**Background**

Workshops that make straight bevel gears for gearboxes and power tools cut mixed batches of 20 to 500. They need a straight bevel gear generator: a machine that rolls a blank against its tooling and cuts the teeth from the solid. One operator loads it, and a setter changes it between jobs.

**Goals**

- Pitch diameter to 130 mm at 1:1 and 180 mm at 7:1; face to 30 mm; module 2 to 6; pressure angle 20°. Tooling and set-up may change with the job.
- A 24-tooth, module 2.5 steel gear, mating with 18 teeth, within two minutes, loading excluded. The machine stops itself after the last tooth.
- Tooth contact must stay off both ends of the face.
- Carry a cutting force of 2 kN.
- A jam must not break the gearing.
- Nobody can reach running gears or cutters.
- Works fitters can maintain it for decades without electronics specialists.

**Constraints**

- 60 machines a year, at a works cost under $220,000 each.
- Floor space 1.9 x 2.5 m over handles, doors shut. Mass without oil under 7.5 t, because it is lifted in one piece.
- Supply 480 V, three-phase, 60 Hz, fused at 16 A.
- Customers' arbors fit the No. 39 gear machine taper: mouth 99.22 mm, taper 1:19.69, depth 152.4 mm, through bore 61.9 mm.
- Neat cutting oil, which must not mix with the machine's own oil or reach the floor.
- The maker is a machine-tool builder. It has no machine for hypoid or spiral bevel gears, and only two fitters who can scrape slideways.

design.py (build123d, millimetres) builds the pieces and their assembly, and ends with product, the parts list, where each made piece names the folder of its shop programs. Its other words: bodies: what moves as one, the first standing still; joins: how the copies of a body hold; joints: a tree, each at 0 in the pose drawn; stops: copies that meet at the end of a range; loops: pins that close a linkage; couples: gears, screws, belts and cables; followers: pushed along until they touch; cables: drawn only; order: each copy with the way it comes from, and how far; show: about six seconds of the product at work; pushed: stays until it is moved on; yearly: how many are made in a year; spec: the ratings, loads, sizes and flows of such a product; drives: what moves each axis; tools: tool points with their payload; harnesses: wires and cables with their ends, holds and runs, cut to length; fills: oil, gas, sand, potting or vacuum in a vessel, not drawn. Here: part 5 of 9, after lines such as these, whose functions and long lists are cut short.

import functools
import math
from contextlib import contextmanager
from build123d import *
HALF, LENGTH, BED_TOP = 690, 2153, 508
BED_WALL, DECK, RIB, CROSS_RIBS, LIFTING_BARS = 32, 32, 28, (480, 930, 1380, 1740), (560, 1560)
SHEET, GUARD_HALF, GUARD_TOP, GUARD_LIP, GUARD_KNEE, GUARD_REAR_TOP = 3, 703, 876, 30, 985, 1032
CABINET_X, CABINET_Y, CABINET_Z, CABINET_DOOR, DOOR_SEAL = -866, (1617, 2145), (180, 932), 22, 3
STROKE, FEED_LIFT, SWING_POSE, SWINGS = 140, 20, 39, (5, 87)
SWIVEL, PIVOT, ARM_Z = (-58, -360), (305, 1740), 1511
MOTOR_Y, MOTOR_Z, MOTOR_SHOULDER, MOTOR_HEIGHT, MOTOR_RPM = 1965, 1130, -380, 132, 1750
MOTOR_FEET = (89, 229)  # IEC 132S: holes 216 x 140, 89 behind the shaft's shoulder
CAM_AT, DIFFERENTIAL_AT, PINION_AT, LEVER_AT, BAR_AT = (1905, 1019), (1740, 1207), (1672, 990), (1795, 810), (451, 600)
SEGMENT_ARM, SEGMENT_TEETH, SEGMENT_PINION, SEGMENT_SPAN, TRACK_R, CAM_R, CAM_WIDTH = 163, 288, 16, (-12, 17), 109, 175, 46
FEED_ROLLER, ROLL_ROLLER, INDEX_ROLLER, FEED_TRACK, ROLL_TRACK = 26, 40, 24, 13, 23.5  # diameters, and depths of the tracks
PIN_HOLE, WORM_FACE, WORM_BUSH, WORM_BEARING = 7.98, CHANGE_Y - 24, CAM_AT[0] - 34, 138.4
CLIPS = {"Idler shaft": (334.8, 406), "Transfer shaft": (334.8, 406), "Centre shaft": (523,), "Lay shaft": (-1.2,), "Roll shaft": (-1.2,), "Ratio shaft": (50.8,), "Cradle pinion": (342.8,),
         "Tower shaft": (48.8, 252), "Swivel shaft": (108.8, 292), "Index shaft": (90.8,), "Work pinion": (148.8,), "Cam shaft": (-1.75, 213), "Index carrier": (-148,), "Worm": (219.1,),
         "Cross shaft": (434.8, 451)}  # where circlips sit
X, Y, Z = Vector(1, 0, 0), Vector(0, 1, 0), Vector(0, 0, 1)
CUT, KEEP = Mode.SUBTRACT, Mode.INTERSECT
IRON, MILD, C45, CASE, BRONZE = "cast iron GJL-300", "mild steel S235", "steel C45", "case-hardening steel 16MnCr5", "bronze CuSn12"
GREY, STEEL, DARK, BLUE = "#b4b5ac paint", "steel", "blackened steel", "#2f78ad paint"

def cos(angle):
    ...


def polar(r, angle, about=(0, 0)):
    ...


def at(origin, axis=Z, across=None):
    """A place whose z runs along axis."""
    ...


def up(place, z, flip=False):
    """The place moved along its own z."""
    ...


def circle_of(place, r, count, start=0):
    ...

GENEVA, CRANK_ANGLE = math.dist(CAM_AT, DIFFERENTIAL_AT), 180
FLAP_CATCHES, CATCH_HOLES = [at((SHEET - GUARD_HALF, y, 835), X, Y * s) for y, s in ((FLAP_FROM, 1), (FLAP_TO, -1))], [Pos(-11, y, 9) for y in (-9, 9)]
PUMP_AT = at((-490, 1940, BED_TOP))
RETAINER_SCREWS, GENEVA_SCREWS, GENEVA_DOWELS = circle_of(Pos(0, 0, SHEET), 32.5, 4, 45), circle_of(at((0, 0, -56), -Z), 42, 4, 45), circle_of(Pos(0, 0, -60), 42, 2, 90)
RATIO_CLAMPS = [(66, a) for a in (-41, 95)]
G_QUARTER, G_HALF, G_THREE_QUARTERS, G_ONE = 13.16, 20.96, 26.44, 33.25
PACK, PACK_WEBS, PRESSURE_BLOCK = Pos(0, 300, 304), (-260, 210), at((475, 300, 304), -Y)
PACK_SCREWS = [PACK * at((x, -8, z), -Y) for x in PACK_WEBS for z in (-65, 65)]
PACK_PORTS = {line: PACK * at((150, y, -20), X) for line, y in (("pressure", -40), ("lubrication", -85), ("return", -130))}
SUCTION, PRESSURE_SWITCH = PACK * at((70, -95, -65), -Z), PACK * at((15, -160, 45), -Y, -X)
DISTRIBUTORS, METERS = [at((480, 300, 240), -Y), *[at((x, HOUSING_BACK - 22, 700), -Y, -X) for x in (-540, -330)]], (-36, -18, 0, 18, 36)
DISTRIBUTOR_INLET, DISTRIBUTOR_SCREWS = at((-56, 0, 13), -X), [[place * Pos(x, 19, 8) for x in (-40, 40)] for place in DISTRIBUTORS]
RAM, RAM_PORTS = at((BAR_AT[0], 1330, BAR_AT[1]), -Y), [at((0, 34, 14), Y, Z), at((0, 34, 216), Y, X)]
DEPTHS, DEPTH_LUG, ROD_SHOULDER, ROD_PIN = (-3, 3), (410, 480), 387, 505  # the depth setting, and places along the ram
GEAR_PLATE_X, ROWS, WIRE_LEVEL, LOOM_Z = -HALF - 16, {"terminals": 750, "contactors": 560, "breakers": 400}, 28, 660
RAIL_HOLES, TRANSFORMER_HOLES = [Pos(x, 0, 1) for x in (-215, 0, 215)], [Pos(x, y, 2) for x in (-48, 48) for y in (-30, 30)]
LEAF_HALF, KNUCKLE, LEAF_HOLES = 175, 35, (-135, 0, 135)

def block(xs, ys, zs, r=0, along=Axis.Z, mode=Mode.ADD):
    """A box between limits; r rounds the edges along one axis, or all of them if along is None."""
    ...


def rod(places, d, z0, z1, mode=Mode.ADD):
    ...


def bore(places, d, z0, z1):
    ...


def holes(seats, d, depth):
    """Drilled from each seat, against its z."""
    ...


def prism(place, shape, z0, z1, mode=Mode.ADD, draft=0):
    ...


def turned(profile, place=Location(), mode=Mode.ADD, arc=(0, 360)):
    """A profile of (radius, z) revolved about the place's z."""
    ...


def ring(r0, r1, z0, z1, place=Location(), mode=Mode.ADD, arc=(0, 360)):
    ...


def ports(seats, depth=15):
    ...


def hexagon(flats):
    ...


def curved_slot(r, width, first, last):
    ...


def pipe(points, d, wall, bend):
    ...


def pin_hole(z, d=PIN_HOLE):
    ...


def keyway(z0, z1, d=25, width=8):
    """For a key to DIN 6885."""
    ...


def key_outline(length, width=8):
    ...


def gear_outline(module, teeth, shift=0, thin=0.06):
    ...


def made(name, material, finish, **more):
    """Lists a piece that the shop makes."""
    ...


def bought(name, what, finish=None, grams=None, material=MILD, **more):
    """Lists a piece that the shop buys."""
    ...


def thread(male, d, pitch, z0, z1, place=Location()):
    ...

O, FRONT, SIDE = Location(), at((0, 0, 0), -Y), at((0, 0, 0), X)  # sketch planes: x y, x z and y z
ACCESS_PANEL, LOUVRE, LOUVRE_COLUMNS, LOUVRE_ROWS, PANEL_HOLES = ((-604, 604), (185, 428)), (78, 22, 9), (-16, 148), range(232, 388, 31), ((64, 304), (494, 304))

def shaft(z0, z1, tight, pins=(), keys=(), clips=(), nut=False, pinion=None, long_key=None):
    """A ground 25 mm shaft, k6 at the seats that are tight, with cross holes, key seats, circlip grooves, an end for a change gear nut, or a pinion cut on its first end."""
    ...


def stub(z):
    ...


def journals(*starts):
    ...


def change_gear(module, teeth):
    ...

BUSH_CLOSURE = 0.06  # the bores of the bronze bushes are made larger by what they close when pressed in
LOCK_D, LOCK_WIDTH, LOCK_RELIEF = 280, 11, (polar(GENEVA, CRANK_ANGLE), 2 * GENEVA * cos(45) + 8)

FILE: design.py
@made("Feed lever", C45, STEEL)
def make_feed_lever():
    """The cam rocks it, and it pushes the feed bar."""
    with BuildPart() as piece:
        top, foot = CAM_AT[1] - LEVER_AT[1], BAR_AT[1] - LEVER_AT[1]
        prism(O, [(-16, top + 16, 14), (-34, 0, 60), (-16, foot - 16, 14), (16, foot - 16, 14), (34, 0, 60), (16, top + 16, 14)], 0, 17)
        rod(O, 50, 0, 24.8)
        bore([at((0, y, 0)) for y in (top, foot)], 10, 0, 17)
        bore(O, 31, 0, 25)
    return piece.part


@made("Pivot bush", BRONZE, "bronze")
def make_pivot_bush():
    with BuildPart() as piece:
        ring(12.55 + BUSH_CLOSURE / 2, 15.54, 0, 22)
    return piece.part


@made("Pivot stud", CASE, STEEL)
def make_pivot_stud():
    with BuildPart() as piece:
        turned([(0, -24), (11.5, -24), (12.52, -22), (12.52, 25), (19, 25), (19, 30), (18, 31), (0, 31)])
    return piece.part


def roller_pin(d, seat, width, head):
    """It is pressed in until its head holds the roller's inner ring."""
    with BuildPart() as piece:
        turned([(0, -seat), (d / 2 - 0.5, -seat), (d / 2, 1.5 - seat), (d / 2, width), (head / 2, width), (head / 2, width + 2), (0, width + 2)])
    return piece.part


@made("Roll roller pin", CASE, STEEL)
def make_roll_roller_pin():
    return roller_pin(17, 21.5, 21, 26)


@made("Index roller pin", CASE, STEEL)
def make_index_roller_pin():
    return roller_pin(8, 12.5, 15, 14)


BAR_SLOT = LEVER_AT[0] - RAM.position.Y


@made("Feed bar", C45, STEEL)
def make_feed_bar():
    with BuildPart() as piece:
        turned([(0, 0), (19, 0), (19.975, 1), (19.975, BAR_SLOT - 30), (28, BAR_SLOT - 30), (28, BAR_SLOT + 30), (0, BAR_SLOT + 30)])
        block((20, 30), (-30, 30), (BAR_SLOT - 30, BAR_SLOT + 30), mode=CUT)
        block((6, 30), (-30, 30), (BAR_SLOT - FEED_ROLLER / 2 - 0.03, BAR_SLOT + FEED_ROLLER / 2 + 0.03), mode=CUT)
        bore(O, 20, 0, 32)
    return piece.part


@made("Geneva wheel", CASE, STEEL)
def make_geneva_wheel():
    """Turns the differential's carrier, which adds one tooth's pitch to the roll of the work."""
    with BuildPart() as piece:
        ring(29, math.hypot(GENEVA * cos(45), INDEX_ROLLER / 2), -56, -42)
        bore(circle_of(O, GENEVA, 4), LOCK_D + 0.3, -56, -42)
        for k in range(4):
            prism(Rot(0, 0, 45 + 90 * k) * Pos(GENEVA * (1 - cos(45)) + 85, 0), key_outline(200, INDEX_ROLLER + 0.2), -56, -42, CUT)
        holes(GENEVA_SCREWS, 9, 14)
        bore(GENEVA_DOWELS, 8.02, 0, 30)
    return piece.part


@made("Index carrier", C45, STEEL)
def make_index_carrier():
    """The differential's case. z = 0 is its centre."""
    with BuildPart() as piece:
        turned([(16, -153.9), (24, -153.9), (25.006, -153), (25.006, -74), (28.94, -74), (28.94, -42), (61, -42), (61, -30), (22, -30), (22, -51.1), (16, -51.1)])
        for s in (-1, 1):
            block((s * 48.2, s * 58), (-16, 16), (-30, 18), 3)
        ring(23.5, 26, CLIPS["Index carrier"][0] - 0.1, CLIPS["Index carrier"][0] + 2.05, mode=CUT)
        holes(GENEVA_SCREWS, 8, 26)
        bore(GENEVA_DOWELS, PIN_HOLE, 0, 30)
        bore(SIDE, 16, -60, 60)
    return piece.part


@made("Planet pin", CASE, STEEL)
def make_planet_pin():
    with BuildPart() as piece:
        turned([(0, -57), (7, -57), (8.015, -56), (8.015, 56), (7, 57), (0, 57)])
    return piece.part


@made("Planet bush", BRONZE, "bronze")
def make_planet_bush():
    with BuildPart() as piece:
        ring(8.04, 12.515, 19, 48)
    return piece.part


@made("Planet spacer", C45, STEEL)
def make_planet_spacer():
    with BuildPart() as piece:
        ring(8.125, 11, -48.1, 18.9)
    return piece.part


@made("Ratio shaft", C45, STEEL, threads=stub(138))
def make_ratio_shaft():
    return shaft(22, 138, [(52, 90)], pins=(39,), keys=(102,), clips=CLIPS["Ratio shaft"], nut=True)


@made("Sun shaft", C45, STEEL)
def make_sun_shaft():
    return shaft(22, 510 - PIVOT[0] - 22, (), pins=(39, 510 - PIVOT[0] - 39))


@made("Roll shaft", C45, STEEL, threads=stub(264))
def make_roll_shaft():
    return shaft(-5, 264, journals(0, 225), pins=(167,), keys=(252,), clips=CLIPS["Roll shaft"], nut=True)


@made("Cradle pinion", CASE, STEEL, threads=stub(748))
def make_cradle_pinion():
    return shaft(322, 748, journals(344, 685), keys=(712, 736), clips=CLIPS["Cradle pinion"], nut=True, pinion=(2.5, 280))


@made("Segment pinion", CASE, STEEL)
def make_segment_pinion():
    with BuildPart() as piece:
        prism(O, gear_outline(2.5, SEGMENT_PINION), 18, 42)
        rod(O, 33, 0, 18)
        bore(O, 25, 0, 42)
        pin_hole(9)
    return piece.part


@made("Ratio quadrant", C45, STEEL)
def make_ratio_quadrant():
    """It swings on the cradle pinion's boss; the stud's nut runs in the slot behind."""
    with BuildPart() as piece:
        prism(O, [(197, -22, 14), (197, 22, 14), (80, 22, 30), (30, 84, 20), (-42, 84, 20), (-56, -44, 40), (52, -80, 24), (88, -22, 20)], 0, 10)
        bore(O, 70.05, 0, 10)
        prism(Pos(135, 0), key_outline(96, 13.2), 0, 7, CUT)
        prism(Pos(135, 0), key_outline(86, 8.5), 0, 10, CUT)
        for r, angle in RATIO_CLAMPS:
            prism(O, curved_slot(r, 8.5, angle - 12, angle + 12), 0, 10, CUT)
            prism(O, curved_slot(r, 15, angle - 12, angle + 12), 7, 10, CUT)
    return piece.part


@made("Change gear 18", C45, STEEL)
def make_change_gear_18():
    return change_gear(3, 18)


@made("Change gear 25", C45, STEEL)
def make_change_gear_25():
    return change_gear(3, 25)


@made("Change gear 36", C45, STEEL)
def make_change_gear_36():
    return change_gear(3, 36)


@made("Change gear 45", C45, STEEL)
def make_change_gear_45():
    return change_gear(3, 45)


@made("Change gear 50", C45, STEEL)
def make_change_gear_50():
    return change_gear(3, 50)


@made("Change gear 54", C45, STEEL)
def make_change_gear_54():
    return change_gear(3, 54)


@made("Change gear 72", C45, STEEL)
def make_change_gear_72():
    return change_gear(3, 72)


@made("Change gear 87", C45, STEEL)
def make_change_gear_87():
    return change_gear(3, 87)


@made("Index gear 40", C45, STEEL)
def make_index_gear_40():
    return change_gear(2, 40)


@made("Index gear 50", C45, STEEL)
def make_index_gear_50():
    return change_gear(2, 50)


# ---- Bought parts, to their catalogue sizes


def screw(d, length, head, high, key, button=False):
    with BuildPart() as piece:
        turned([(0, -length), (d / 2, -length), (d / 2, 0), (head / 2, 0), *([(head / 2, 0.15 * high), (0.42 * head, 0.6 * high), (0.27 * head, high)] if button else [(head / 2, high)]), (0, high)])
        prism(O, hexagon(key), 0.45 * high, high, CUT)
    return piece.part


@bought("Button screw M4x8", "ISO7380 M4x8")
def make_button_screw_m4x8():
    return screw(4, 8, 7.6, 2.2, 2.5, True)


@bought("Button screw M4x12", "ISO7380 M4x12", DARK)
def make_button_screw_m4x12():
    return screw(4, 12, 7.6, 2.2, 2.5, True)


@bought("Button screw M8x16", "ISO7380 M8x16", DARK)
def make_button_screw_m8x16():
    return screw(8, 16, 14, 4.4, 5, True)


@bought("Button screw M8x25", "ISO7380 M8x25", DARK)
def make_button_screw_m8x25():
    return screw(8, 25, 14, 4.4, 5, True)


@bought("Cap screw M6x12", "ISO4762 M6x12")
def make_cap_screw_m6x12():
    return screw(6, 12, 10, 6, 5)


@bought("Cap screw M6x16", "ISO4762 M6x16")
def make_cap_screw_m6x16():
    return screw(6, 16, 10, 6, 5)


@bought("Cap screw M6x20", "ISO4762 M6x20")
def make_cap_screw_m6x20():
    return screw(6, 20, 10, 6, 5)


@bought("Cap screw M6x40", "ISO4762 M6x40")
def make_cap_screw_m6x40():
    return screw(6, 40, 10, 6, 5)


@bought("Cap screw M6x50", "ISO4762 M6x50")
def make_cap_screw_m6x50():
    return screw(6, 50, 10, 6, 5)


@bought("Cap screw M8x30", "ISO4762 M8x30")
def make_cap_screw_m8x30():
    return screw(8, 30, 13, 8, 6)


@bought("Cap screw M8x60", "ISO4762 M8x60")
def make_cap_screw_m8x60():
    return screw(8, 60, 13, 8, 6)


@bought("Cap screw M8x80", "ISO4762 M8x80")
def make_cap_screw_m8x80():
    return screw(8, 80, 13, 8, 6)


@bought("Cap screw M12x40", "ISO4762 M12x40")
def make_cap_screw_m12x40():
    return screw(12, 40, 18, 12, 10)


@bought("Cap screw M20x60", "ISO4762 M20x60")
def make_cap_screw_m20x60():
    return screw(20, 60, 30, 20, 17)


def plain(inside, outside, z0, z1):
    with BuildPart() as piece:
        ring(inside / 2, outside / 2, z0, z1)
    return piece.part


def nut(d, flats, high):
    with BuildPart() as piece:
        prism(O, hexagon(flats), 0, high)
        turned([(d / 2, 0), (flats / 2, 0), (0.6 * flats, 0.06 * flats), (0.6 * flats, high - 0.06 * flats), (flats / 2, high), (d / 2, high)], mode=KEEP)
    return piece.part


@bought("Weld nut M8", "hexagon weld nut DIN 929 M8", GREY, 6, threads=[thread(False, 8, 1.25, 0, 6.5)])
def make_weld_nut_m8():
    with BuildPart() as piece:
        add(nut(8, 14, 6.5))
        ring(4, 5.2, -1.1, 0)
    return piece.part


@bought("Nut M8", "ISO4032 M8")
def make_nut_m8():
    return nut(8, 13, 6.8)


@bought("Nut M12", "ISO4032 M12")
def make_nut_m12():
    return nut(12, 18, 10.8)


@bought("Nut M16", "ISO4032 M16")
def make_nut_m16():
    return nut(16, 24, 14.8)


@bought("Nut M20", "ISO4032 M20")
def make_nut_m20():
    return nut(20, 30, 18)


@bought("Washer M8", "ISO7089 M8")
def make_washer_m8():
    return plain(8.4, 16, 0, 1.6)


@bought("Washer M16", "ISO7089 M16")
def make_washer_m16():
    return plain(17, 30, 0, 3)


@bought("Washer M20", "ISO7089 M20")
def make_washer_m20():
    return plain(21, 37, 0, 3)


@bought("Stud M12", "ROD M12x50")
def make_stud_m12():
    return plain(0, 12, -50, 0)


@bought("Stud M16", "ROD M16x75")
def make_stud_m16():
    return plain(0, 16, -75, 0)


@bought("Stud M20", "ROD M20x80")
def make_stud_m20():
    return plain(0, 20, -80, 0)


@bought("Cross pin", "ISO2338 8x40")
def make_cross_pin():
    return plain(0, 8, 0, 40)


@bought("Dial pin", "ISO2338 4x16")
def make_dial_pin():
    return plain(0, 4, 0, 16)

@bought("Dowel", "ISO2338 8x30")
def make_dowel():
    return plain(0, 8, 0, 30)


@bought("Stop pin", "ISO2338 16x50")
def make_stop_pin():
    return plain(0, 16, 0, 50)


@bought("Housing dowel", "ISO2338 16x50")
def make_housing_dowel():
    return plain(0, 16, 0, 50)


def tee_bolt(length):
    with BuildPart() as piece:
        block((-14, 14), (-14, 14), (-10, 0), 5)
        rod(O, 16, 0, length)
    return piece.part


@bought("Long T bolt", "T-slot bolt DIN 787 M16 x 18 x 80", DARK, 170, threads=[thread(True, 16, 2, 25, 72)])
def make_long_t_bolt():
    return tee_bolt(72)


@bought("Short T bolt", "T-slot bolt DIN 787 M16 x 18 x 63", DARK, 145, threads=[thread(True, 16, 2, 18, 56)])
def make_short_t_bolt():
    return tee_bolt(56)


def clamp_bolt(length):
    with BuildPart() as piece:
        rod(O, 10, -length, 0)
        rod(O, 19, 0, 4)
        prism(O, hexagon(16), 4, 58)
    return piece.part


@bought("Quadrant bolt", "collar screw with long hexagon head M10 x 25", DARK, 115, threads=[thread(True, 10, 1.5, -25, 0)])
def make_quadrant_bolt():
    return clamp_bolt(25)


@bought("Block bolt", "collar screw with long hexagon head M10 x 35", DARK, 122, threads=[thread(True, 10, 1.5, -35, 0)])
def make_block_bolt():
    return clamp_bolt(35)


@bought("Thumb screw", "spade thumb screw M6 x 20 with brass tip", STEEL, 10, threads=[thread(True, 6, 1, -20, 0)])
def make_thumb_screw():
    with BuildPart() as piece:
        rod(O, 6, -20, 2)
        block((-12, 12), (-1.5, 1.5), (0, 11), 5, Axis.Y)
    return piece.part


@bought("Gib screw", "set screw with dog point ISO 4028 M8 x 50", DARK, 16, threads=[thread(True, 8, 1.25, -33.5, 12)])
def make_gib_screw():
    with BuildPart() as piece:
        turned([(0, -37.47), (2.75, -37.47), (2.75, -33.5), (4, -33), (4, 12.5), (0, 12.5)])
        prism(O, hexagon(4), 7.5, 12.5, CUT)
    return piece.part


@bought("Drum screw", "set screw with dog point ISO 4028 M8 x 50", DARK, 16, threads=[thread(True, 8, 1.25, -33.5, 12)])
def make_drum_screw():
    return make_gib_screw()


@bought("Set screw M8x10", "ISO4026 M8x10")
def make_set_screw_m8x10():
    with BuildPart() as piece:
        turned([(0, -10), (2.75, -10), (4, -8.75), (4, 0), (0, 0)])
        prism(O, hexagon(4), -5, 0, CUT)
    return piece.part


@bought("Oil way plug", "ISO4026 M8x8")
def make_oil_way_plug():
    with BuildPart() as piece:
        turned([(0, -8), (2.75, -8), (4, -6.75), (4, 0), (0, 0)])
        prism(O, hexagon(4), -3, 0, CUT)
    return piece.part


@bought("Keeper screw", "self-locking set screw with dog point ISO 4028 M8 x 16", DARK, 4, threads=[thread(True, 8, 1.25, -11.5, 0)])
def make_keeper_screw():
    with BuildPart() as piece:
        turned([(0, -16), (2.75, -16), (2.75, -12), (4, -11.5), (4, 0), (0, 0)])
        prism(O, hexagon(4), -5, 0, CUT)
    return piece.part


@bought("Levelling screw", "ISO4017 M20x80")
def make_levelling_screw():
    with BuildPart() as piece:
        add(nut(20, 30, 12.5))
        rod(O, 20, -80, 12.5)
    return piece.part


def key(length, width, high):
    with BuildPart() as piece:
        prism(O, key_outline(length, width), 0, high)
    return piece.part


@bought("Key 8x20", "parallel key DIN 6885 A 8 x 7 x 20", STEEL, 8, C45)
def make_key_8x20():
    return key(20, 8, 7)


@bought("Key 8x45", "parallel key DIN 6885 A 8 x 7 x 45", STEEL, 19, C45)
def make_key_8x45():
    return key(45, 8, 7)


@bought("Key 12x32", "parallel key DIN 6885 A 12 x 8 x 32", STEEL, 22, C45)
def make_key_12x32():
    return key(32, 12, 8)


@bought("Key 12x140", "parallel key DIN 6885 A 12 x 8 x 140", STEEL, 103, C45)
def make_key_12x140():
    return key(140, 12, 8)


@bought("Key 25x220", "parallel key DIN 6885 A 25 x 14 x 220", STEEL, 590, C45)
def make_key_25x220():
    return key(220, 25, 14)


@bought("Key 28x160", "parallel key DIN 6885 A 28 x 16 x 160", STEEL, 540, C45)
def make_key_28x160():
    return key(160, 28, 16)


def circlip(groove, outside, thick, eye=2.5):
    with BuildPart() as piece:
        ring(groove / 2, outside / 2, 0, thick, arc=(10, 350))
        bore([Pos(*polar((groove + outside) / 4, a)) for a in (-20, 20)], eye, 0, thick)
    return piece.part


@bought("Circlip 14", "external circlip DIN 471 14 x 1", DARK, 1, "spring steel")
def make_circlip_14():
    return circlip(13.4, 19.5, 1, 1.7)


@bought("Circlip 25", "external circlip DIN 471 25 x 1.2", DARK, 2, "spring steel")
def make_circlip_25():
    return circlip(23.9, 31.5, 1.2)


@bought("Circlip 40", "external circlip DIN 471 40 x 1.75", DARK, 6, "spring steel")
def make_circlip_40():
    return circlip(37.5, 48, 1.75)


@bought("Circlip 50", "external circlip DIN 471 50 x 2", DARK, 10, "spring steel")
def make_circlip_50():
    with BuildPart() as piece:
        ring(23.5, 28.5, 0, 2, arc=(10, 350))
        for first in (10, 332):  # lugs
            ring(23.5, 30.4, 0, 2, arc=(first, first + 18))
        bore([Pos(*polar(27.3, a)) for a in (-19, 19)], 2.5, 0, 2)
    return piece.part


def o_ring(inside, cord=2):
    with BuildPart() as piece:
        Torus((inside + cord) / 2, cord / 2)
    return piece.part


@bought("Piston seal", "ORING 133x4")
def make_piston_seal():
    return o_ring(133, 4)


@bought("O-ring 15", "ORING 15x2")
def make_o_ring_15():
    return o_ring(15)


@bought("O-ring 16", "ORING 16x2")
def make_o_ring_16():
    return o_ring(16)


@bought("O-ring 26", "ORING 26x2")
def make_o_ring_26():
    return o_ring(26)


@bought("O-ring 30", "ORING 30x2")
def make_o_ring_30():
    return o_ring(30)


@bought("O-ring 31", "ORING 31x2")
def make_o_ring_31():
    return o_ring(31)


@bought("O-ring 46", "ORING 46x2")
def make_o_ring_46():
    return o_ring(46)


@bought("O-ring 50", "ORING 50x2")
def make_o_ring_50():
    return o_ring(50)


@bought("O-ring 141", "ORING 141x2")
def make_o_ring_141():
    return o_ring(141)


@bought("O-ring 228", "ORING 228x2")
def make_o_ring_228():
    return o_ring(228)


@bought("Nose seal", "rotary shaft seal 130 x 160 x 12, type AS, NBR", "black rubber", 150, "rubber NBR")
def make_nose_seal():
    return race([(66, 0), (80, 0), (80, 12), (77.5, 12), (77.5, 2.5), (68, 2.5), (68, 9), (66, 9), (65, 7), (66, 4)])


@bought("Tail seal", "rotary shaft seal 120 x 150 x 12, type AS, NBR", "black rubber", 140, "rubber NBR")
def make_tail_seal():
    return race([(61, 12), (75, 12), (75, 0), (72.5, 0), (72.5, 9.5), (63, 9.5), (63, 3), (61, 3), (60, 5), (61, 8)])


@bought("Cradle seal", "rotary lip seal, outside sealing, 842 x 858 x 8, NBR", "black rubber", 150, "rubber NBR")
def make_cradle_seal():
    return race([(421, 0), (428, 0), (428, 3), (429.2, 7), (427.5, 8), (425, 3), (423, 8), (421, 8)])


@bought("Cutter seal", "rotary shaft seal 52 x 80 x 8, type AS, NBR", "black rubber", 45, "rubber NBR")
def make_cutter_seal():
    return race([(27, 0), (40, 0), (40, 8), (38, 8), (38, 2), (29, 2), (29, 6.5), (27, 6.5), (26, 5), (27, 3)])


@bought("Shaft seal", "rotary shaft seal 25 x 47 x 7, type AS, NBR", "black rubber", 16, "rubber NBR")
def make_shaft_seal():
    return race([(13.5, 0), (23.5, 0), (23.5, -7), (21.5, -7), (21.5, -2), (15.5, -2), (15.5, -6), (13.5, -6), (12.5, -4.5), (13.5, -3)])


def end_cap(d):
    return race([(0, -2), (d / 2 - 2, -2), (d / 2 - 2, -10), (d / 2, -10), (d / 2, 0), (0, 0)])


@bought("End cap 60", "sealing end cap 60 x 10, NBR on steel", "black rubber", 28, "rubber NBR")
def make_end_cap_60():
    return end_cap(60)


@bought("End cap 70", "sealing end cap 70 x 10, NBR on steel", "black rubber", 36, "rubber NBR")
def make_end_cap_70():
    return end_cap(70)


@bought("Way wiper", "way wiper strip 20 high, 100 long, NBR lip on steel", "black rubber", 35)
def make_way_wiper():
    with BuildPart() as piece:
        prism(SIDE, [(8, 0), (8, 2.5), (-6, 2.5), (-12, 6), (-10, 0)], -50, 50)
        bore([Pos(x, 0) for x in (-30, 30)], 4.5, 0, 2.5)
    return piece.part


PLUNGER = "ball plunger M8 x 16, slot, steel, 15 to 30 N"


@bought("Detent body", PLUNGER, DARK, 4.8, threads=[thread(True, 8, 1.25, -16, 0)])
def make_detent_body():
    with BuildPart() as piece:
        turned([(0, -16), (4, -16), (4, 0), (2.22, 0), (2.22, -0.27), (2.3, -0.27), (2.3, -9.9), (0, -9.9)])
        block((-4, 4), (-0.6, 0.6), (-16, -14.5), mode=CUT)
    return piece.part


@bought("Detent ball", PLUNGER, STEEL, 0.4, "hardened steel")
def make_detent_ball():
    with BuildPart() as piece:
        with Locations((0, 0, -0.75)):
            Sphere(2.25)
    return piece.part


@bought("Bore plug", "expander sealing plug 6 x 7", STEEL, 1.5)
def make_bore_plug():
    return plain(0, 6.08, -7, 0)  # as expanded


def lock_nut(d, outside, high):
    with BuildPart() as piece:
        ring(d / 2, outside / 2, 0, high)
        with PolarLocations(outside / 2, 4):
            Box(6, 8, 3 * high, mode=CUT)
    return piece.part


@bought("Lock nut M35", "precision lock nut M35 x 1.5, 52 x 12", DARK, 100, threads=[thread(False, 35, 1.5, 0, 12)])
def make_lock_nut_m35():
    return lock_nut(35, 52, 12)


@bought("Lock nut M100", "precision lock nut M100 x 2, 130 x 20", DARK, 800, threads=[thread(False, 100, 2, 0, 20)])
def make_lock_nut_m100():
    return lock_nut(100, 130, 20)


@bought("Lock nut M150", "lock nut M150 x 2, 180 x 22", DARK, 1300, threads=[thread(False, 150, 2, 0, 22)])
def make_lock_nut_m150():
    return lock_nut(150, 180, 22)


RACE = "bearing steel 100Cr6"


def race(profile):
    with BuildPart() as piece:
        turned(profile)
    return piece.part


BALL_6205 = "deep groove ball bearing 6205-2RS C3, 25 x 52 x 15"


@bought("Inner ring 6205", BALL_6205, STEEL, 50, RACE)
def make_inner_ring_6205():
    return plain(25, 33.6, 0, 15)


@bought("Outer ring 6205", BALL_6205, STEEL, 80, RACE)
def make_outer_ring_6205():
    return plain(33.8, 52, 0, 15)


OPEN_6205 = "deep groove ball bearing 6205 C3, open, 25 x 52 x 15"


@bought("Inner ring 6205 open", OPEN_6205, STEEL, 50, RACE)
def make_inner_ring_6205_open():
    return make_inner_ring_6205()


@bought("Outer ring 6205 open", OPEN_6205, STEEL, 78, RACE)
def make_outer_ring_6205_open():
    """With its nine balls, between which the oil runs through."""
    with BuildPart() as piece:
        ring(22, 26, 0, 15)
        with Locations(*circle_of(Pos(0, 0, 7.5), 20.4, 9)):
            Sphere(3.5)
    return piece.part


@bought("Inner ring 6208", "BEARING 6208")
def make_inner_ring_6208():
    return plain(40, 52.8, 0, 18)


@bought("Outer ring 6208", "BEARING 6208")
def make_outer_ring_6208():
    return plain(53, 80, 0, 18)


@bought("Inner ring 6010", "BEARING 6010")
def make_inner_ring_6010():
    return plain(50, 59.6, 0, 16)


@bought("Outer ring 6010", "BEARING 6010")
def make_outer_ring_6010():
    return plain(59.8, 80, 0, 16)


@bought("Inner ring 3205", "double row angular contact bearing 3205, 25 x 52 x 20.6", STEEL, 80, RACE)
def make_inner_ring_3205():
    return plain(25, 33.6, 0, 20.6)


@bought("Outer ring 3205", "double row angular contact bearing 3205, 25 x 52 x 20.6", STEEL, 100, RACE)
def make_outer_ring_3205():
    return plain(33.8, 52, 0, 20.6)


COUNTER_BEARING_BORE = 30  # bore
COUNTER_BEARING_OD = 62  # outside diameter
COUNTER_BEARING_T = 17.25  # width in all, back to back
COUNTER_BEARING_B = 16  # width of the inner ring
COUNTER_BEARING_CW = 14  # width of the outer ring
COUNTER_BEARING_RI = 1  # inner ring: corner radius at the back, smallest
COUNTER_BEARING_RO = 1.0  # outer ring: corner radius at the back, smallest
COUNTER_BEARING_ROLLER = 7.5  # roller diameter, middle
COUNTER_BEARING_N = 16  # rollers
COUNTER_BEARING_ANGLE = 13.856  # outer raceway from the axis
COUNTER_BEARING_LEAN = 11.927  # roller axis from the shaft's axis
COUNTER_BEARING_APEX = -100.123  # height where the cones meet
COUNTER_BEARING_S = 111.295  # from there to the roller's middle


@bought("Outer ring 30206", "taper roller bearing 30206, 30 x 62 x 17.25", STEEL, 76, RACE)
def make_counter_bearing_outer_ring():
    slope = math.tan(math.radians(COUNTER_BEARING_ANGLE))
    with BuildPart() as ring:
        Cylinder(COUNTER_BEARING_OD / 2, COUNTER_BEARING_CW, align=(Align.CENTER, Align.CENTER, Align.MIN))
        fillet(ring.edges().filter_by(GeomType.CIRCLE).sort_by(Axis.Z)[0], COUNTER_BEARING_RO)
        Cone(0.04 - COUNTER_BEARING_APEX * slope, 0.04 + (COUNTER_BEARING_CW - COUNTER_BEARING_APEX) * slope, COUNTER_BEARING_CW, align=(Align.CENTER, Align.CENTER, Align.MIN), mode=Mode.SUBTRACT)
    return ring.part


@bought("Inner ring 30206", "taper roller bearing 30206, 30 x 62 x 17.25", STEEL, 154, RACE)
def make_counter_bearing_inner_ring():
    half = math.radians(COUNTER_BEARING_ANGLE - COUNTER_BEARING_LEAN)  # the roller's own taper
    slope = math.tan(math.radians(COUNTER_BEARING_LEAN) - half)
    long = 0.68 * COUNTER_BEARING_B
    low, high = COUNTER_BEARING_T - 0.87 * COUNTER_BEARING_B, COUNTER_BEARING_T - 0.19 * COUNTER_BEARING_B  # the raceway lies between two ribs
    r_low, r_high = (low - COUNTER_BEARING_APEX) * slope + 0.05, (high - COUNTER_BEARING_APEX) * slope + 0.05
    cage = (COUNTER_BEARING_BORE + COUNTER_BEARING_OD) / 4 + 0.2 * COUNTER_BEARING_ROLLER
    flare = 0.41 * COUNTER_BEARING_B * math.tan(math.radians(COUNTER_BEARING_LEAN))
    with BuildPart() as ring:
        with Locations((0, 0, (low + high) / 2)):
            Cone(cage - flare, cage + flare, 0.82 * COUNTER_BEARING_B)
            Cone(cage - flare - 0.12 * COUNTER_BEARING_ROLLER, cage + flare - 0.12 * COUNTER_BEARING_ROLLER, 0.82 * COUNTER_BEARING_B, mode=Mode.SUBTRACT)
        with Locations(*[Rot(0, 0, 360 * k / COUNTER_BEARING_N) * Pos(0, 0, COUNTER_BEARING_APEX) * Rot(0, COUNTER_BEARING_LEAN, 0) * Pos(0, 0, COUNTER_BEARING_S) for k in range(COUNTER_BEARING_N)]):
            Cone((COUNTER_BEARING_S - long / 2) * math.tan(half), (COUNTER_BEARING_S + long / 2) * math.tan(half), long)
        with BuildSketch(Plane.XZ):
            Polygon((COUNTER_BEARING_BORE / 2, COUNTER_BEARING_T - COUNTER_BEARING_B), (r_low + 0.12 * COUNTER_BEARING_ROLLER, COUNTER_BEARING_T - COUNTER_BEARING_B), (r_low + 0.12 * COUNTER_BEARING_ROLLER, low), (r_low, low), (r_high, high),
                    (r_high + 0.35 * COUNTER_BEARING_ROLLER, high), (r_high + 0.35 * COUNTER_BEARING_ROLLER, COUNTER_BEARING_T), (COUNTER_BEARING_BORE / 2, COUNTER_BEARING_T), align=None)
        revolve(axis=Axis.Z)
        fillet(ring.edges().filter_by(GeomType.CIRCLE).group_by(Axis.Z)[-1].sort_by(SortBy.RADIUS)[0], COUNTER_BEARING_RI)
    return ring.part


@bought("Inner ring 30208", "precision taper roller bearing 30208 P5, 40 x 80 x 19.75", STEEL, 280, RACE)
def make_inner_ring_30208():
    return race([(20, 1.75), (32.4, 1.75), (36.2, 17), (26, 19.75), (20, 19.75)])


@bought("Outer ring 30208", "precision taper roller bearing 30208 P5, 40 x 80 x 19.75", STEEL, 140, RACE)
def make_outer_ring_30208():
    return race([(32, 0), (40, 0), (40, 16), (36, 16)])


@bought("Inner ring 7020", "spindle ball bearing 7020 AC, 100 x 150 x 24, 25 deg, P5", STEEL, 650, RACE)
def make_inner_ring_7020():
    return plain(100, 131, 0, 24)


@bought("Outer ring 7020", "spindle ball bearing 7020 AC, 100 x 150 x 24, 25 deg, P5", STEEL, 600, RACE)
def make_outer_ring_7020():
    return plain(131.1, 150, 0, 24)


@bought("Inner ring 7024", "spindle ball bearing 7024 AC, 120 x 180 x 28, 25 deg, P5", STEEL, 1100, RACE)
def make_inner_ring_7024():
    return plain(120, 156, 0, 28)


@bought("Outer ring 7024", "spindle ball bearing 7024 AC, 120 x 180 x 28, 25 deg, P5", STEEL, 1000, RACE)
def make_outer_ring_7024():
    return plain(156.1, 180, 0, 28)


@bought("Inner ring 71930", "spindle ball bearing 71930 AC, 150 x 210 x 28, 25 deg, P5", STEEL, 1300, RACE)
def make_inner_ring_71930():
    return race([(75, 0), (96, 0), (86, 28), (75, 28)])


@bought("Outer ring 71930", "spindle ball bearing 71930 AC, 150 x 210 x 28, 25 deg, P5", STEEL, 1200, RACE)
def make_outer_ring_71930():
    return race([(96.1, 0), (105, 0), (105, 28), (86.1, 28)])


@bought("Inner ring 718", "angular contact bearing 718/670, 670 x 820 x 69", STEEL, 39000, RACE)
def make_inner_ring_718():
    return race([(335, 0), (360, 0), (390, 69), (335, 69)])


@bought("Outer ring 718", "angular contact bearing 718/670, 670 x 820 x 69", STEEL, 36000, RACE)
def make_outer_ring_718():
    return race([(360.2, 0), (410, 0), (410, 69), (390.2, 69)])


@bought("Cam roller", "stud cam follower KRV 26, full complement", STEEL, 61, RACE, threads=[thread(True, 10, 1, -23, -11)])
def make_cam_roller():
    return race([(0, -23), (5, -23), (5, 0), (9, 0), (9, 0.6), (FEED_ROLLER / 2, 0.6), (FEED_ROLLER / 2, 12.6), (9, 12.6), (9, 13.2), (0, 13.2)])


@bought("Roller nut", "thin nut ISO 8675 M10 x 1", STEEL, 6, threads=[thread(False, 10, 1, 0, 5)])
def make_roller_nut():
    return nut(10, 16, 5)


def yoke_roller(inside, outside, width, washer):
    side = [(inside / 2, 0), (washer / 2, 0), (washer / 2, 0.5), (outside / 2, 0.5)]
    return race(side + [(r, width - z) for r, z in side[::-1]])


@bought("Roll roller", "yoke cam follower NUTR 17, 17 x 40 x 21, 18 kN dynamic, 22 kN static", STEEL, 147, RACE)
def make_roll_roller():
    return yoke_roller(17, ROLL_ROLLER, 21, 27)


@bought("Index roller", "yoke cam follower NATR 8, 8 x 24 x 15", STEEL, 41, RACE)
def make_index_roller():
    return yoke_roller(8, INDEX_ROLLER, 15, 19)


MOTOR, MOTOR_GLANDS = "three-phase foot motor, frame 132, 3.7 kW, 1750 rpm, 480 V 60 Hz, with winding thermostat", [at((-220, 150, 152), -X), at((-150, 155, 96), -Z)]


@bought("Motor case", MOTOR, BLUE, 46000, "cast iron")
def make_motor_case():
    with BuildPart() as piece:
        axis = at((0, 0, MOTOR_HEIGHT), -X)
        turned([(19.1, 1), (60, 1), (120, 14, 20), (126, 60), (130, 60), (130, 245), (126, 245), (124, 310, 45), (50, 348), (0, 348), (0, 325), (19.1, 325), (19.1, 235), (62.5, 235), (62.5, 70), (19.1, 70)], axis)
        for s in (-1, 1):
            block((-251, -67), (s * 70, s * 128), (0, 16), 8)
            block((-209, -109), (s * 72, s * 100), (10, 70))
        block((-228, -112), (110, 182), (88, 196), 18, None)  # terminal box
        block((-218, -122), (170, 186), (98, 186), 14, Axis.Y)  # its lid
        rod([at((x, 186, z), Y) for x in (-207, -133) for z in (109, 175)], 9, 0, 3)
        for arc in ((28, 38), (50, 68)):  # rating plates
            ring(129, 131, 120, 220, at((0, 0, MOTOR_HEIGHT), -X, Y), arc=(360 - arc[1], 360 - arc[0]))
        rod(MOTOR_GLANDS, 30, 0, 25)
        block((-215, -125), (-25, 25), (255, 264))
        bore([at((-x, y, 0)) for x in MOTOR_FEET for y in (-108, 108)], 13, 0, 16)
        bore(circle_of(axis, 80, 10), 20, 322, 350)  # air inlets
    return piece.part


@bought("Motor shaft", MOTOR, STEEL, 14000, C45)
def make_motor_shaft():
    with BuildPart() as piece:
        rod(O, 38.015, -320, 80)
        rod(O, 124, -220, -85)
        block((15, 22), (-5, 5), (44, 78))
    return piece.part


COUPLING_SCREWS = [at((key_top + 10, 0, z), X) for key_top, z in ((22, 17), (15.5, 73))]


@bought("Coupling", "jaw coupling 28, 65 x 90, bores 38 and 25, 160 N m", STEEL, 1500, threads=[thread(False, 8, 1.25, 0, -9.7, seat) for seat in COUPLING_SCREWS])
def make_coupling():
    with BuildPart() as piece:
        rod(O, 65, 0, 90)
        bore(O, 38, 0, 37)
        keyway(0, 37, 38, 10)
        bore(O, 30, 37, 55)
        bore(O, 25, 55, 90)
        keyway(55, 90)
        bore(COUPLING_SCREWS, 8, -10, 8)
    return piece.part


DRIVE_SHAFT = "splined telescopic drive shaft with two booted constant-velocity tripod joints, 160 N m"
JOINT_BALL = 26


def tripod():
    Sphere(11)
    with PolarLocations(14.5, 3):
        Sphere(5)


@bought("Joint bell", DRIVE_SHAFT, DARK, 380, C45)
def make_joint_bell():
    with BuildPart() as piece:
        Sphere(JOINT_BALL)
        rod(O, 40, -38, -10)
        turned([(0, -15.5), (12.5, -15.5), (12.5, -38), (30, -38), (30, 9), (14, 9), (10.4, 3), (0, 3)], mode=KEEP)
        Sphere(11.05, mode=CUT)
        for k in range(3):
            prism(Rot(0, 0, 120 * k), [(6, -6.3), (20.5, -6.3), (20.5, 6.3), (6, 6.3)], -12.5, 9, CUT)
        pin_hole(-28)
    return piece.part


@bought("Joint tube", DRIVE_SHAFT, DARK, 330, C45)
def make_joint_tube():
    with BuildPart() as piece:
        tripod()
        turned([(0, 8), (6.9, 8), (6.9, 30), (12, 36), (12, 140), (0, 140)])
        prism(O, hexagon(14.1), 38, 140, CUT)
    return piece.part


@bought("Joint rod", DRIVE_SHAFT, STEEL, 290, C45)
def make_joint_rod():
    with BuildPart() as piece:
        tripod()
        rod(O, 13.8, 8, 30)
        prism(O, hexagon(14), 30, 185)
    return piece.part


@bought("Joint boot", DRIVE_SHAFT, "black rubber", 14, "rubber NBR")
def make_joint_boot():
    """Its neck grips the shaft, and its lip slides on the bell."""
    with BuildPart() as piece:
        Sphere(JOINT_BALL + 1.5)
        rod(O, 18, 0, 30)
        Sphere(JOINT_BALL, mode=CUT)
        block((-30, 30), (-30, 30), (-30, -3), mode=CUT)
        bore(O, 13.8, 0, 30)
    return piece.part


CYLINDER = "hydraulic cylinder 50/30 x 140, adjustable cushions at both ends, stud ends M20, rod thread 127 long, 100 bar"


def port_threads(seats, depth=12):
    return [thread(False, G_QUARTER, 1.337, 0, -depth, seat) for seat in seats]


@bought("Slide cylinder", CYLINDER, GREY, 3400, threads=[thread(True, 20, 2.5, -25, 0), *port_threads(RAM_PORTS)])
def make_slide_cylinder():
    with BuildPart() as piece:
        turned([(0, -25), (10, -25), (10, 0), (30, 0), (30, 230), (0, 230)])
        for zs in ((0, 28), (202, 230)):
            block((-34, 34), (-34, 34), zs, 8)
        bore(O, 50, 180 - STROKE, 205)
        bore(O, 30.06, 205, 230)
        ports(RAM_PORTS, 12)
        bore(Pos(0, 21), 5, 14, 216)
    return piece.part


@bought("Slide piston", CYLINDER, "chrome", 1900, C45, threads=[thread(True, 20, 2.5, ROD_SHOULDER, ROD_PIN + 9)])
def make_slide_piston():
    with BuildPart() as piece:
        turned([(0, 180), (24.97, 180), (24.97, 205), (15, 205), (15, ROD_SHOULDER), (10, ROD_SHOULDER), (10, ROD_PIN + 9), (0, ROD_PIN + 9)])
        for s in (-1, 1):
            block((s * 12, s * 16), (-15, 15), (ROD_SHOULDER - 12, ROD_SHOULDER), mode=CUT)
        bore(at((0, 0, ROD_PIN), X), PIN_HOLE, -11, 11)
    return piece.part


PACK_SEATS = [PACK.inverse() * seat for seat in (*PACK_PORTS.values(), PRESSURE_SWITCH)]
PACK_GLAND, PUMP_GLAND = at((-190, -188, 0), -X), at((-88, 0, 220))


@bought("Power pack", "hydraulic power pack 0.56 kW, 480 V, tandem gear pump 8 l/min at 35 bar and 2 l/min at 4 bar, with return filter and relief valves", "dark grey paint", 22000,
        threads=[*port_threads(PACK_SEATS), thread(False, G_HALF, 1.814, 0, -16, PACK.inverse() * SUCTION)])
def make_power_pack():
    with BuildPart() as piece:
        block((-280, 230), (-8, 0), (-85, 85), 10, Axis.Y)
        holes([PACK.inverse() * seat for seat in PACK_SCREWS], 9, 8)
        block((-10, 150), (-160, -8), (-65, 65), 5, Axis.X)
        turned([(0, 10), (60, 10), (60, 24), (78, 30), (78, 230, 20), (0, 230)], at((0, -95, 0), -X))
        block((-190, -105), (-208, -160), (-40, 40), 6, Axis.Y)
        rod(PACK_GLAND, 22, 0, 20)
        turned([(0, 0), (11, 0), (11, 32), (15, 32), (15, 50), (0, 50)], at((PANEL_HOLES[0][0], -160, 0), -Y))  # relief valve, set through the panel
        turned([(0, 0), (30, 0), (30, 90, 8), (0, 90)], at((116, -160, 0), -Y))  # filter
        ports(PACK_SEATS, 12)
        holes(PACK.inverse() * SUCTION, G_HALF, 16)
    return piece.part


@bought("Suction strainer", "suction strainer G1/2, 125 micron", "zinc steel", 110, threads=[thread(False, G_HALF, 1.814, 0, 15)])
def make_suction_strainer():
    return race([(G_HALF / 2, 0), (16, 0), (16, 8), (30, 10), (30, 30), (0, 30), (0, 28), (28, 28), (28, 15), (G_HALF / 2, 15)])


QUARTER = [thread(True, G_QUARTER, 1.337, -10, 0)]


@bought("Pressure switch", "pressure switch G1/4, closes at 25 bar, 250 V 4 A", "zinc steel", 140, threads=QUARTER)
def make_pressure_switch():
    with BuildPart() as piece:
        rod(O, G_QUARTER, -10, 0)
        prism(O, hexagon(27), 0, 40)
        block((-14, 14), (-14, 14), (40, 80), 3)
        rod(at((0, 0, 66), X), 16, 0, 30)
    return piece.part


@bought("Pressure gauge", "pressure gauge 50, 0 to 60 bar, G1/4 below", "stainless steel", 120, threads=QUARTER)
def make_pressure_gauge():
    with BuildPart() as piece:
        rod(O, G_QUARTER, -10, 0)
        block((-7, 7), (-7, 7), (0, 20))
        turned([(0, -10), (25, -10), (25, 18), (23, 18), (23, 16), (0, 16)], at((0, 0, 42), -X))
    return piece.part


@bought("Chuck gauge", "pressure gauge 40, 0 to 16 bar, G1/4 behind", "stainless steel", 70, threads=QUARTER)
def make_chuck_gauge():
    with BuildPart() as piece:
        rod(O, G_QUARTER, -10, 0)
        block((-7, 7), (-7, 7), (0, 16))
        turned([(0, 16), (20, 16), (20, 40), (18, 40), (18, 38), (0, 38)])
    return piece.part


@bought("Reducing valve", "cartridge valve size 8, three-way, pressure reducing and relieving, 3/4-16 UNF, set to 10 bar", "zinc steel", 170, threads=[thread(True, 19.05, 1.588, -10, 0)])
def make_reducing_valve():
    with BuildPart() as piece:
        turned([(0, -41), (7.1, -41), (7.1, -26), (7.9, -26), (7.9, -10), (9.525, -10), (9.525, 0), (8, 0), (8, 40), (14, 40), (14, 54), (0, 54)])
        prism(O, hexagon(22), 0, 14)
    return piece.part


OUTLETS = [at((x, -12, 13), -Y) for x in METERS]


@bought("Metering block", "oil distributor G1/4 with five metering valves and hose fittings", "zinc steel", 620, threads=port_threads([DISTRIBUTOR_INLET]))
def make_metering_block():
    with BuildPart() as piece:
        block((-56, 50), (-12, 12), (0, 26))
        block((-56, 50), (12, 26), (0, 8))
        holes([DISTRIBUTORS[0].inverse() * seat for seat in DISTRIBUTOR_SCREWS[0]], 6.6, 8)
        for outlet in OUTLETS:
            prism(outlet, hexagon(14), 0, 14)
        rod(OUTLETS, 12, 14, 32)
        ports(DISTRIBUTOR_INLET, 12)
        holes(DISTRIBUTOR_INLET, 6, 98)
        bore(OUTLETS, 3, -12, 32)
    return piece.part


PUMP_INLET, PUMP_OUTLET, FOOT_VALVE = Pos(0, 0, -40), Pos(0, -48, -40), up(PUMP_AT, DECK - BED_TOP)


@bought("Coolant pump", "self-priming coolant pump 100 L/min for a tank top, hose tails 32 and 25, 370 W, 480 V", "grey paint", 11000, "cast iron")
def make_coolant_pump():
    """Only its two hoses hang in the sump, so it lifts out behind the rear cover"""
    with BuildPart() as piece:
        turned([(0, 0), (90, 0), (90, 10), (69, 10), (69, 52, 6), (55, 56), (55, 70), (69, 75), (69, 250, 15), (0, 250)])
        bore(O, 124, 10, 44)
        for tail, d in ((PUMP_INLET, 32), (PUMP_OUTLET, 25)):
            rod(tail, d, 0, 40)
            bore(tail, d - 5, 0, 55)
        block((-108, -60), (-40, 40), (145, 220), 6, Axis.X)
        rod(PUMP_GLAND, 22, 0, 20)
        bore(circle_of(O, 80, 4, 45), 7, 0, 10)
    return piece.part


@bought("Foot valve", "foot valve with strainer, hose tail 32", "brass", 600, "brass C360")
def make_foot_valve():
    with BuildPart() as piece:
        turned([(0, 0), (32, 0), (32, 75), (16, 85), (16, 120), (13.5, 120), (13.5, 82), (29, 72), (29, 3), (0, 3)])
        bore([at((0, 0, z), (*polar(1, a), 0), Z) for z in (28, 44) for a in range(0, 180, 45)], 8, -40, 40)
    return piece.part


HINGE = "piano hinge 32 x 1.5, 350 long, steel"


def hinge_leaf(side):
    """The pin runs along y through the origin; the leaf's back lies 3 below it."""
    with BuildPart() as piece:
        block((side * 3.2, side * 16), (-LEAF_HALF, LEAF_HALF), (-3, -1.5))
        for k in range(side > 0, 10, 2):
            knuckle = KNUCKLE * k - LEAF_HALF + 0.1, KNUCKLE * (k + 1) - LEAF_HALF - 0.1
            rod(at((0, 0, 0), Y), 6, *knuckle)
            block((0, side * 4), knuckle, (-3, -1.6))
        rod(at((0, 0, 0), Y), 3 + 0.1 * (side > 0), 0.1 - LEAF_HALF, LEAF_HALF - 0.1, CUT if side > 0 else Mode.ADD)
        bore([at((side * 10, y + 15 * side, 0)) for y in LEAF_HOLES], 4.5, -3, 0)
    return piece.part


@bought("Fixed leaf", HINGE, GREY, 85)
def make_fixed_leaf():
    return hinge_leaf(-1)


@bought("Moving leaf", HINGE, GREY, 70)
def make_moving_leaf():
    return hinge_leaf(1)


LATCH = "lever turn latch, 16 mm hole"


@bought("Latch handle", LATCH, "#c4c3bb paint", 140, "zinc")
def make_latch_handle():
    with BuildPart() as piece:
        turned([(0, -24), (8, -24), (8, 0), (13, 0), (12, 22), (8, 30), (0, 31)])
        add(Solid.make_loft([Wire([Edge.make_ellipse(wide, thick, Plane((x, 0, z), Y, X))]) for x, z, wide, thick in ((-6, 22, 8, 6), (12, 25, 13, 9), (40, 26, 10, 7), (72, 21, 4, 3))]))
        block((-4, 4), (-4, 4), (-28, -24))
    return piece.part


@bought("Latch tongue", LATCH, "zinc steel", 30)
def make_latch_tongue():
    with BuildPart() as piece:
        block((-10, 26), (-9, 9), (-28, -24), 4)
        ring(8, 10, -24, -7.2)
        block((-4, 4), (-4, 4), (-28, -24), mode=CUT)
    return piece.part


@bought("Flap catch", "magnetic catch 36 x 30 x 9, 50 N", GREY, 45)
def make_flap_catch():
    with BuildPart() as piece:
        block((-18, 18), (-15, 15), (0, 9), 4)
        turned([(0, 9), (9, 9), (9, 14, 2), (0, 14)], Pos(7, 0))
        holes(CATCH_HOLES, 4.5, 9)
    return piece.part


@bought("Hasp", "weld-on hasp 30 x 90", "zinc steel", 42)
def make_hasp():
    with BuildPart() as piece:
        block((-15, 15), (0, 44), (0, 3), 3)
        rod(at((0, 4, 6), X), 8, -15, 15)
    return piece.part


@bought("Padlock", "padlock 50 mm on a weld-on staple", "zinc steel", 260)
def make_padlock():
    with BuildPart() as piece:
        block((-15, 15), (-55, 0), (0, 3), 3)
        block((-3, 3), (-48, -26), (3, 22))
        pipe([(-15, -72, 14), (-15, -36, 14), (15, -36, 14), (15, -72, 14)], 8, 3.5, 14)
        block((-27, 27), (-112, -68), (4, 24), 5)
    return piece.part


BARREL = [thread(True, 22, 1.5, -18, 0)]


def panel_device(profile, fluted=False):
    with BuildPart() as piece:
        turned([(0, -18), (11, -18), (11, 0), *profile])
        if fluted:
            r, high = profile[1]
            bore(circle_of(O, r + 0.4, 30, 6), 2.4, 2, high)
    return piece.part


@bought("Contact block", "contact or lamp block with fixing ring M22", "black plastic", 45, "nylon PA6", threads=[thread(False, 22, 1.5, -18, -SHEET)])
def make_contact_block():
    with BuildPart() as piece:
        turned([(0, -45), (15, -45), (15, -SHEET), (11, -SHEET), (11, -19), (0, -19)])
    return piece.part


@bought("Push button", "push button 22 mm, guarded, 1 NO + 1 NC", "chrome", 60, threads=BARREL)
def make_push_button():
    return panel_device([(18, 0), (18, 10), (16, 10), (16, 20), (13, 20), (13, 15), (0, 15)], fluted=True)


@bought("Cycle stop button", "push button 22 mm, flush, red, 1 NC", "#5a1c1c plastic", 50, threads=BARREL)
def make_cycle_stop_button():
    return panel_device([(18, 0), (18, 13), (14, 13), (14, 11), (0, 11)], fluted=True)


@bought("Pilot lamp", "pilot lamp 22 mm, red, 24 V", "#5a1c1c plastic", 50, threads=BARREL)
def make_pilot_lamp():
    return panel_device([(18, 0), (18, 11), (14, 11), (11, 17), (0, 19)], fluted=True)


@bought("Selector switch", "selector switch 22 mm, two positions", "chrome", 70, threads=BARREL)
def make_selector_switch():
    return panel_device([(18, 0), (18, 10), (12, 12), (14, 16), (14, 32), (0, 32)], fluted=True)


@bought("Stop button", "emergency stop button 22 mm, mushroom 40, 2 NC", "red plastic", 80, threads=BARREL)
def make_stop_button():
    return panel_device([(16, 0), (16, 12), (10, 12), (10, 22), (20, 22), (18, 32), (0, 35)])


@bought("Isolator handle", "door handle for an isolator, lockable, 22 mm", "zinc steel", 150, threads=BARREL)
def make_isolator_handle():
    return panel_device([(32, 0), (32, 10), (14, 12), (14, 30), (0, 30)])


@bought("Door coupling", "door coupling for a 6 mm isolator shaft, with fixing ring M22", "black plastic", 20, "nylon PA6", threads=[thread(False, 22, 1.5, -18, -SHEET)])
def make_door_coupling():
    return race([(0, -19), (11, -19), (11, -SHEET), (15, -SHEET), (15, -32), (9, -32), (4.6, -22), (0, -22)])


# Rail devices: width, height, depth, poles and their pitch
DEVICES = {"Control terminals": (52, 48, 44, 10, 5.2), "Motor terminals": (25, 48, 44, 4, 6.2), "Isolator": (54, 66, 70, 4, 13), "Contactor": (45, 77, 84, 3, 12), "Tooth counter": (72, 90, 62, 6, 7),
           "Main breaker": (45, 90, 80, 3, 14), "Pump breaker": (45, 90, 80, 3, 14), "Primary breaker": (36, 85, 72, 2, 18), "Control breaker": (36, 85, 72, 2, 18)}
CASING, AUXILIARY = "PA6-GF30 V0", 28

def rail_device(name):
    """Its lips snap over a 35 x 7.5 rail that lies on z = 0. Wires enter at the top and the bottom."""
    wide, high, deep, poles, pitch = DEVICES[name]
    shoulder, xs = max(0.7 * deep, 38), [pitch * (k - (poles - 1) / 2) for k in range(poles)]
    with BuildPart() as piece:
        block((-wide / 2, wide / 2), (-high / 2, high / 2), (2, shoulder))
        block((-wide / 2, wide / 2), (-0.26 * high, 0.26 * high), (shoulder, deep))
        if name == "Contactor":
            block((-AUXILIARY - 5, -wide / 2), (-high / 2, high / 2), (10, shoulder))
        elif name == "Isolator":
            block((-3, 3), (-3, 3), (deep, GEAR_PLATE_X - CABINET_X - 24))
        elif name == "Tooth counter":
            block((-24, 24), (0, 16), (deep - 1, deep), 2, mode=CUT)
            rod([Pos(x, -11) for x in (-16, 0, 16)], 9, deep, deep + 2)
        elif "breaker" in name:
            block((5 - wide / 2, wide / 2 - 5), (2, 8), (deep, deep + 8))
        block((-wide / 2, wide / 2), (-16.9, 16.9), (0, 7.5), mode=CUT)
        block((-wide / 2, wide / 2), (-17.55, 17.55), (6.45, 7.5), mode=CUT)
        holes([at((x, s * high / 2, WIRE_LEVEL), s * Y) for x in xs for s in (-1, 1)] + [Pos(x, s * (high / 2 - 6), shoulder) for x in xs for s in (-1, 1)], min(0.75 * pitch, 6.5), 6)
    return piece.part


@bought("Rail", "DIN rail 35 x 7.5, 450 long, steel", "zinc steel", 160)
def make_rail():
    with BuildPart() as piece:
        half = [(13.5, 0), (13.5, 6.5), (17.5, 6.5), (17.5, 7.5), (12.5, 7.5), (12.5, 1)]
        prism(SIDE, half + [(-y, z) for y, z in half[::-1]], -225, 225)
        holes(RAIL_HOLES, 4.5, 1)
    return piece.part


@bought("Control terminals", "block of 10 rail terminals 2.5 mm2 24 A, with plug-in bridges", "grey plastic", 85, CASING)
def make_control_terminals():
    return rail_device("Control terminals")


@bought("Motor terminals", "block of 3 rail terminals 4 mm2 32 A and one that earths to the rail", "grey plastic", 50, CASING)
def make_motor_terminals():
    return rail_device("Motor terminals")


@bought("Isolator", "isolator 3-pole 25 A 480 V with earth terminal and 6 mm shaft", "dark grey plastic", 260, CASING)
def make_isolator():
    return rail_device("Isolator")


@bought("Contactor", "contactor 3-pole 9 A 480 V, coil 24 V AC, 1 NO auxiliary", "light grey plastic", 340, CASING)
def make_contactor():
    return rail_device("Contactor")


@bought("Tooth counter", "preset counter 24 V AC with count and reset inputs, 1 NC 5 A", "dark grey plastic", 220, CASING)
def make_tooth_counter():
    return rail_device("Tooth counter")


@bought("Main breaker", "motor circuit breaker 3-pole 6.3 to 10 A 480 V", "light grey plastic", 290, CASING)
def make_main_breaker():
    return rail_device("Main breaker")


@bought("Pump breaker", "motor circuit breaker 3-pole 1 to 1.6 A 480 V", "light grey plastic", 280, CASING)
def make_pump_breaker():
    return rail_device("Pump breaker")


@bought("Primary breaker", "circuit breaker 2-pole D1 480 V", "light grey plastic", 240, CASING)
def make_primary_breaker():
    return rail_device("Primary breaker")


@bought("Control breaker", "circuit breaker 1-pole and neutral C4 24 V", "light grey plastic", 210, CASING)
def make_control_breaker():
    return rail_device("Control breaker")


@bought("Transformer", "control transformer 480 V to 24 V, 100 VA, safety isolating, secondary earthed to its frame", "dark grey paint", 2600)
def make_transformer():
    with BuildPart() as piece:
        block((-54, 54), (-38, 38), (0, 2), 4)
        block((-42, 42), (-36, 36), (2, 62))
        block((-27, 27), (-26, 26), (62, 84), 8)
        block((-38, 38), (36, 46), (14, 42))
        holes(TRANSFORMER_HOLES, 4.8, 2)
    return piece.part


@bought("Earth stud", "earth stud M6 with collar, toothed washer and nut", "brass", 9, "brass C360", threads=[thread(True, 6, 1, -6, 0)])
def make_earth_stud():
    with BuildPart() as piece:
        rod(O, 6, -6, 14)
        for z in (0, 5.2):
            prism(O, hexagon(10), z, z + 4)
    return piece.part
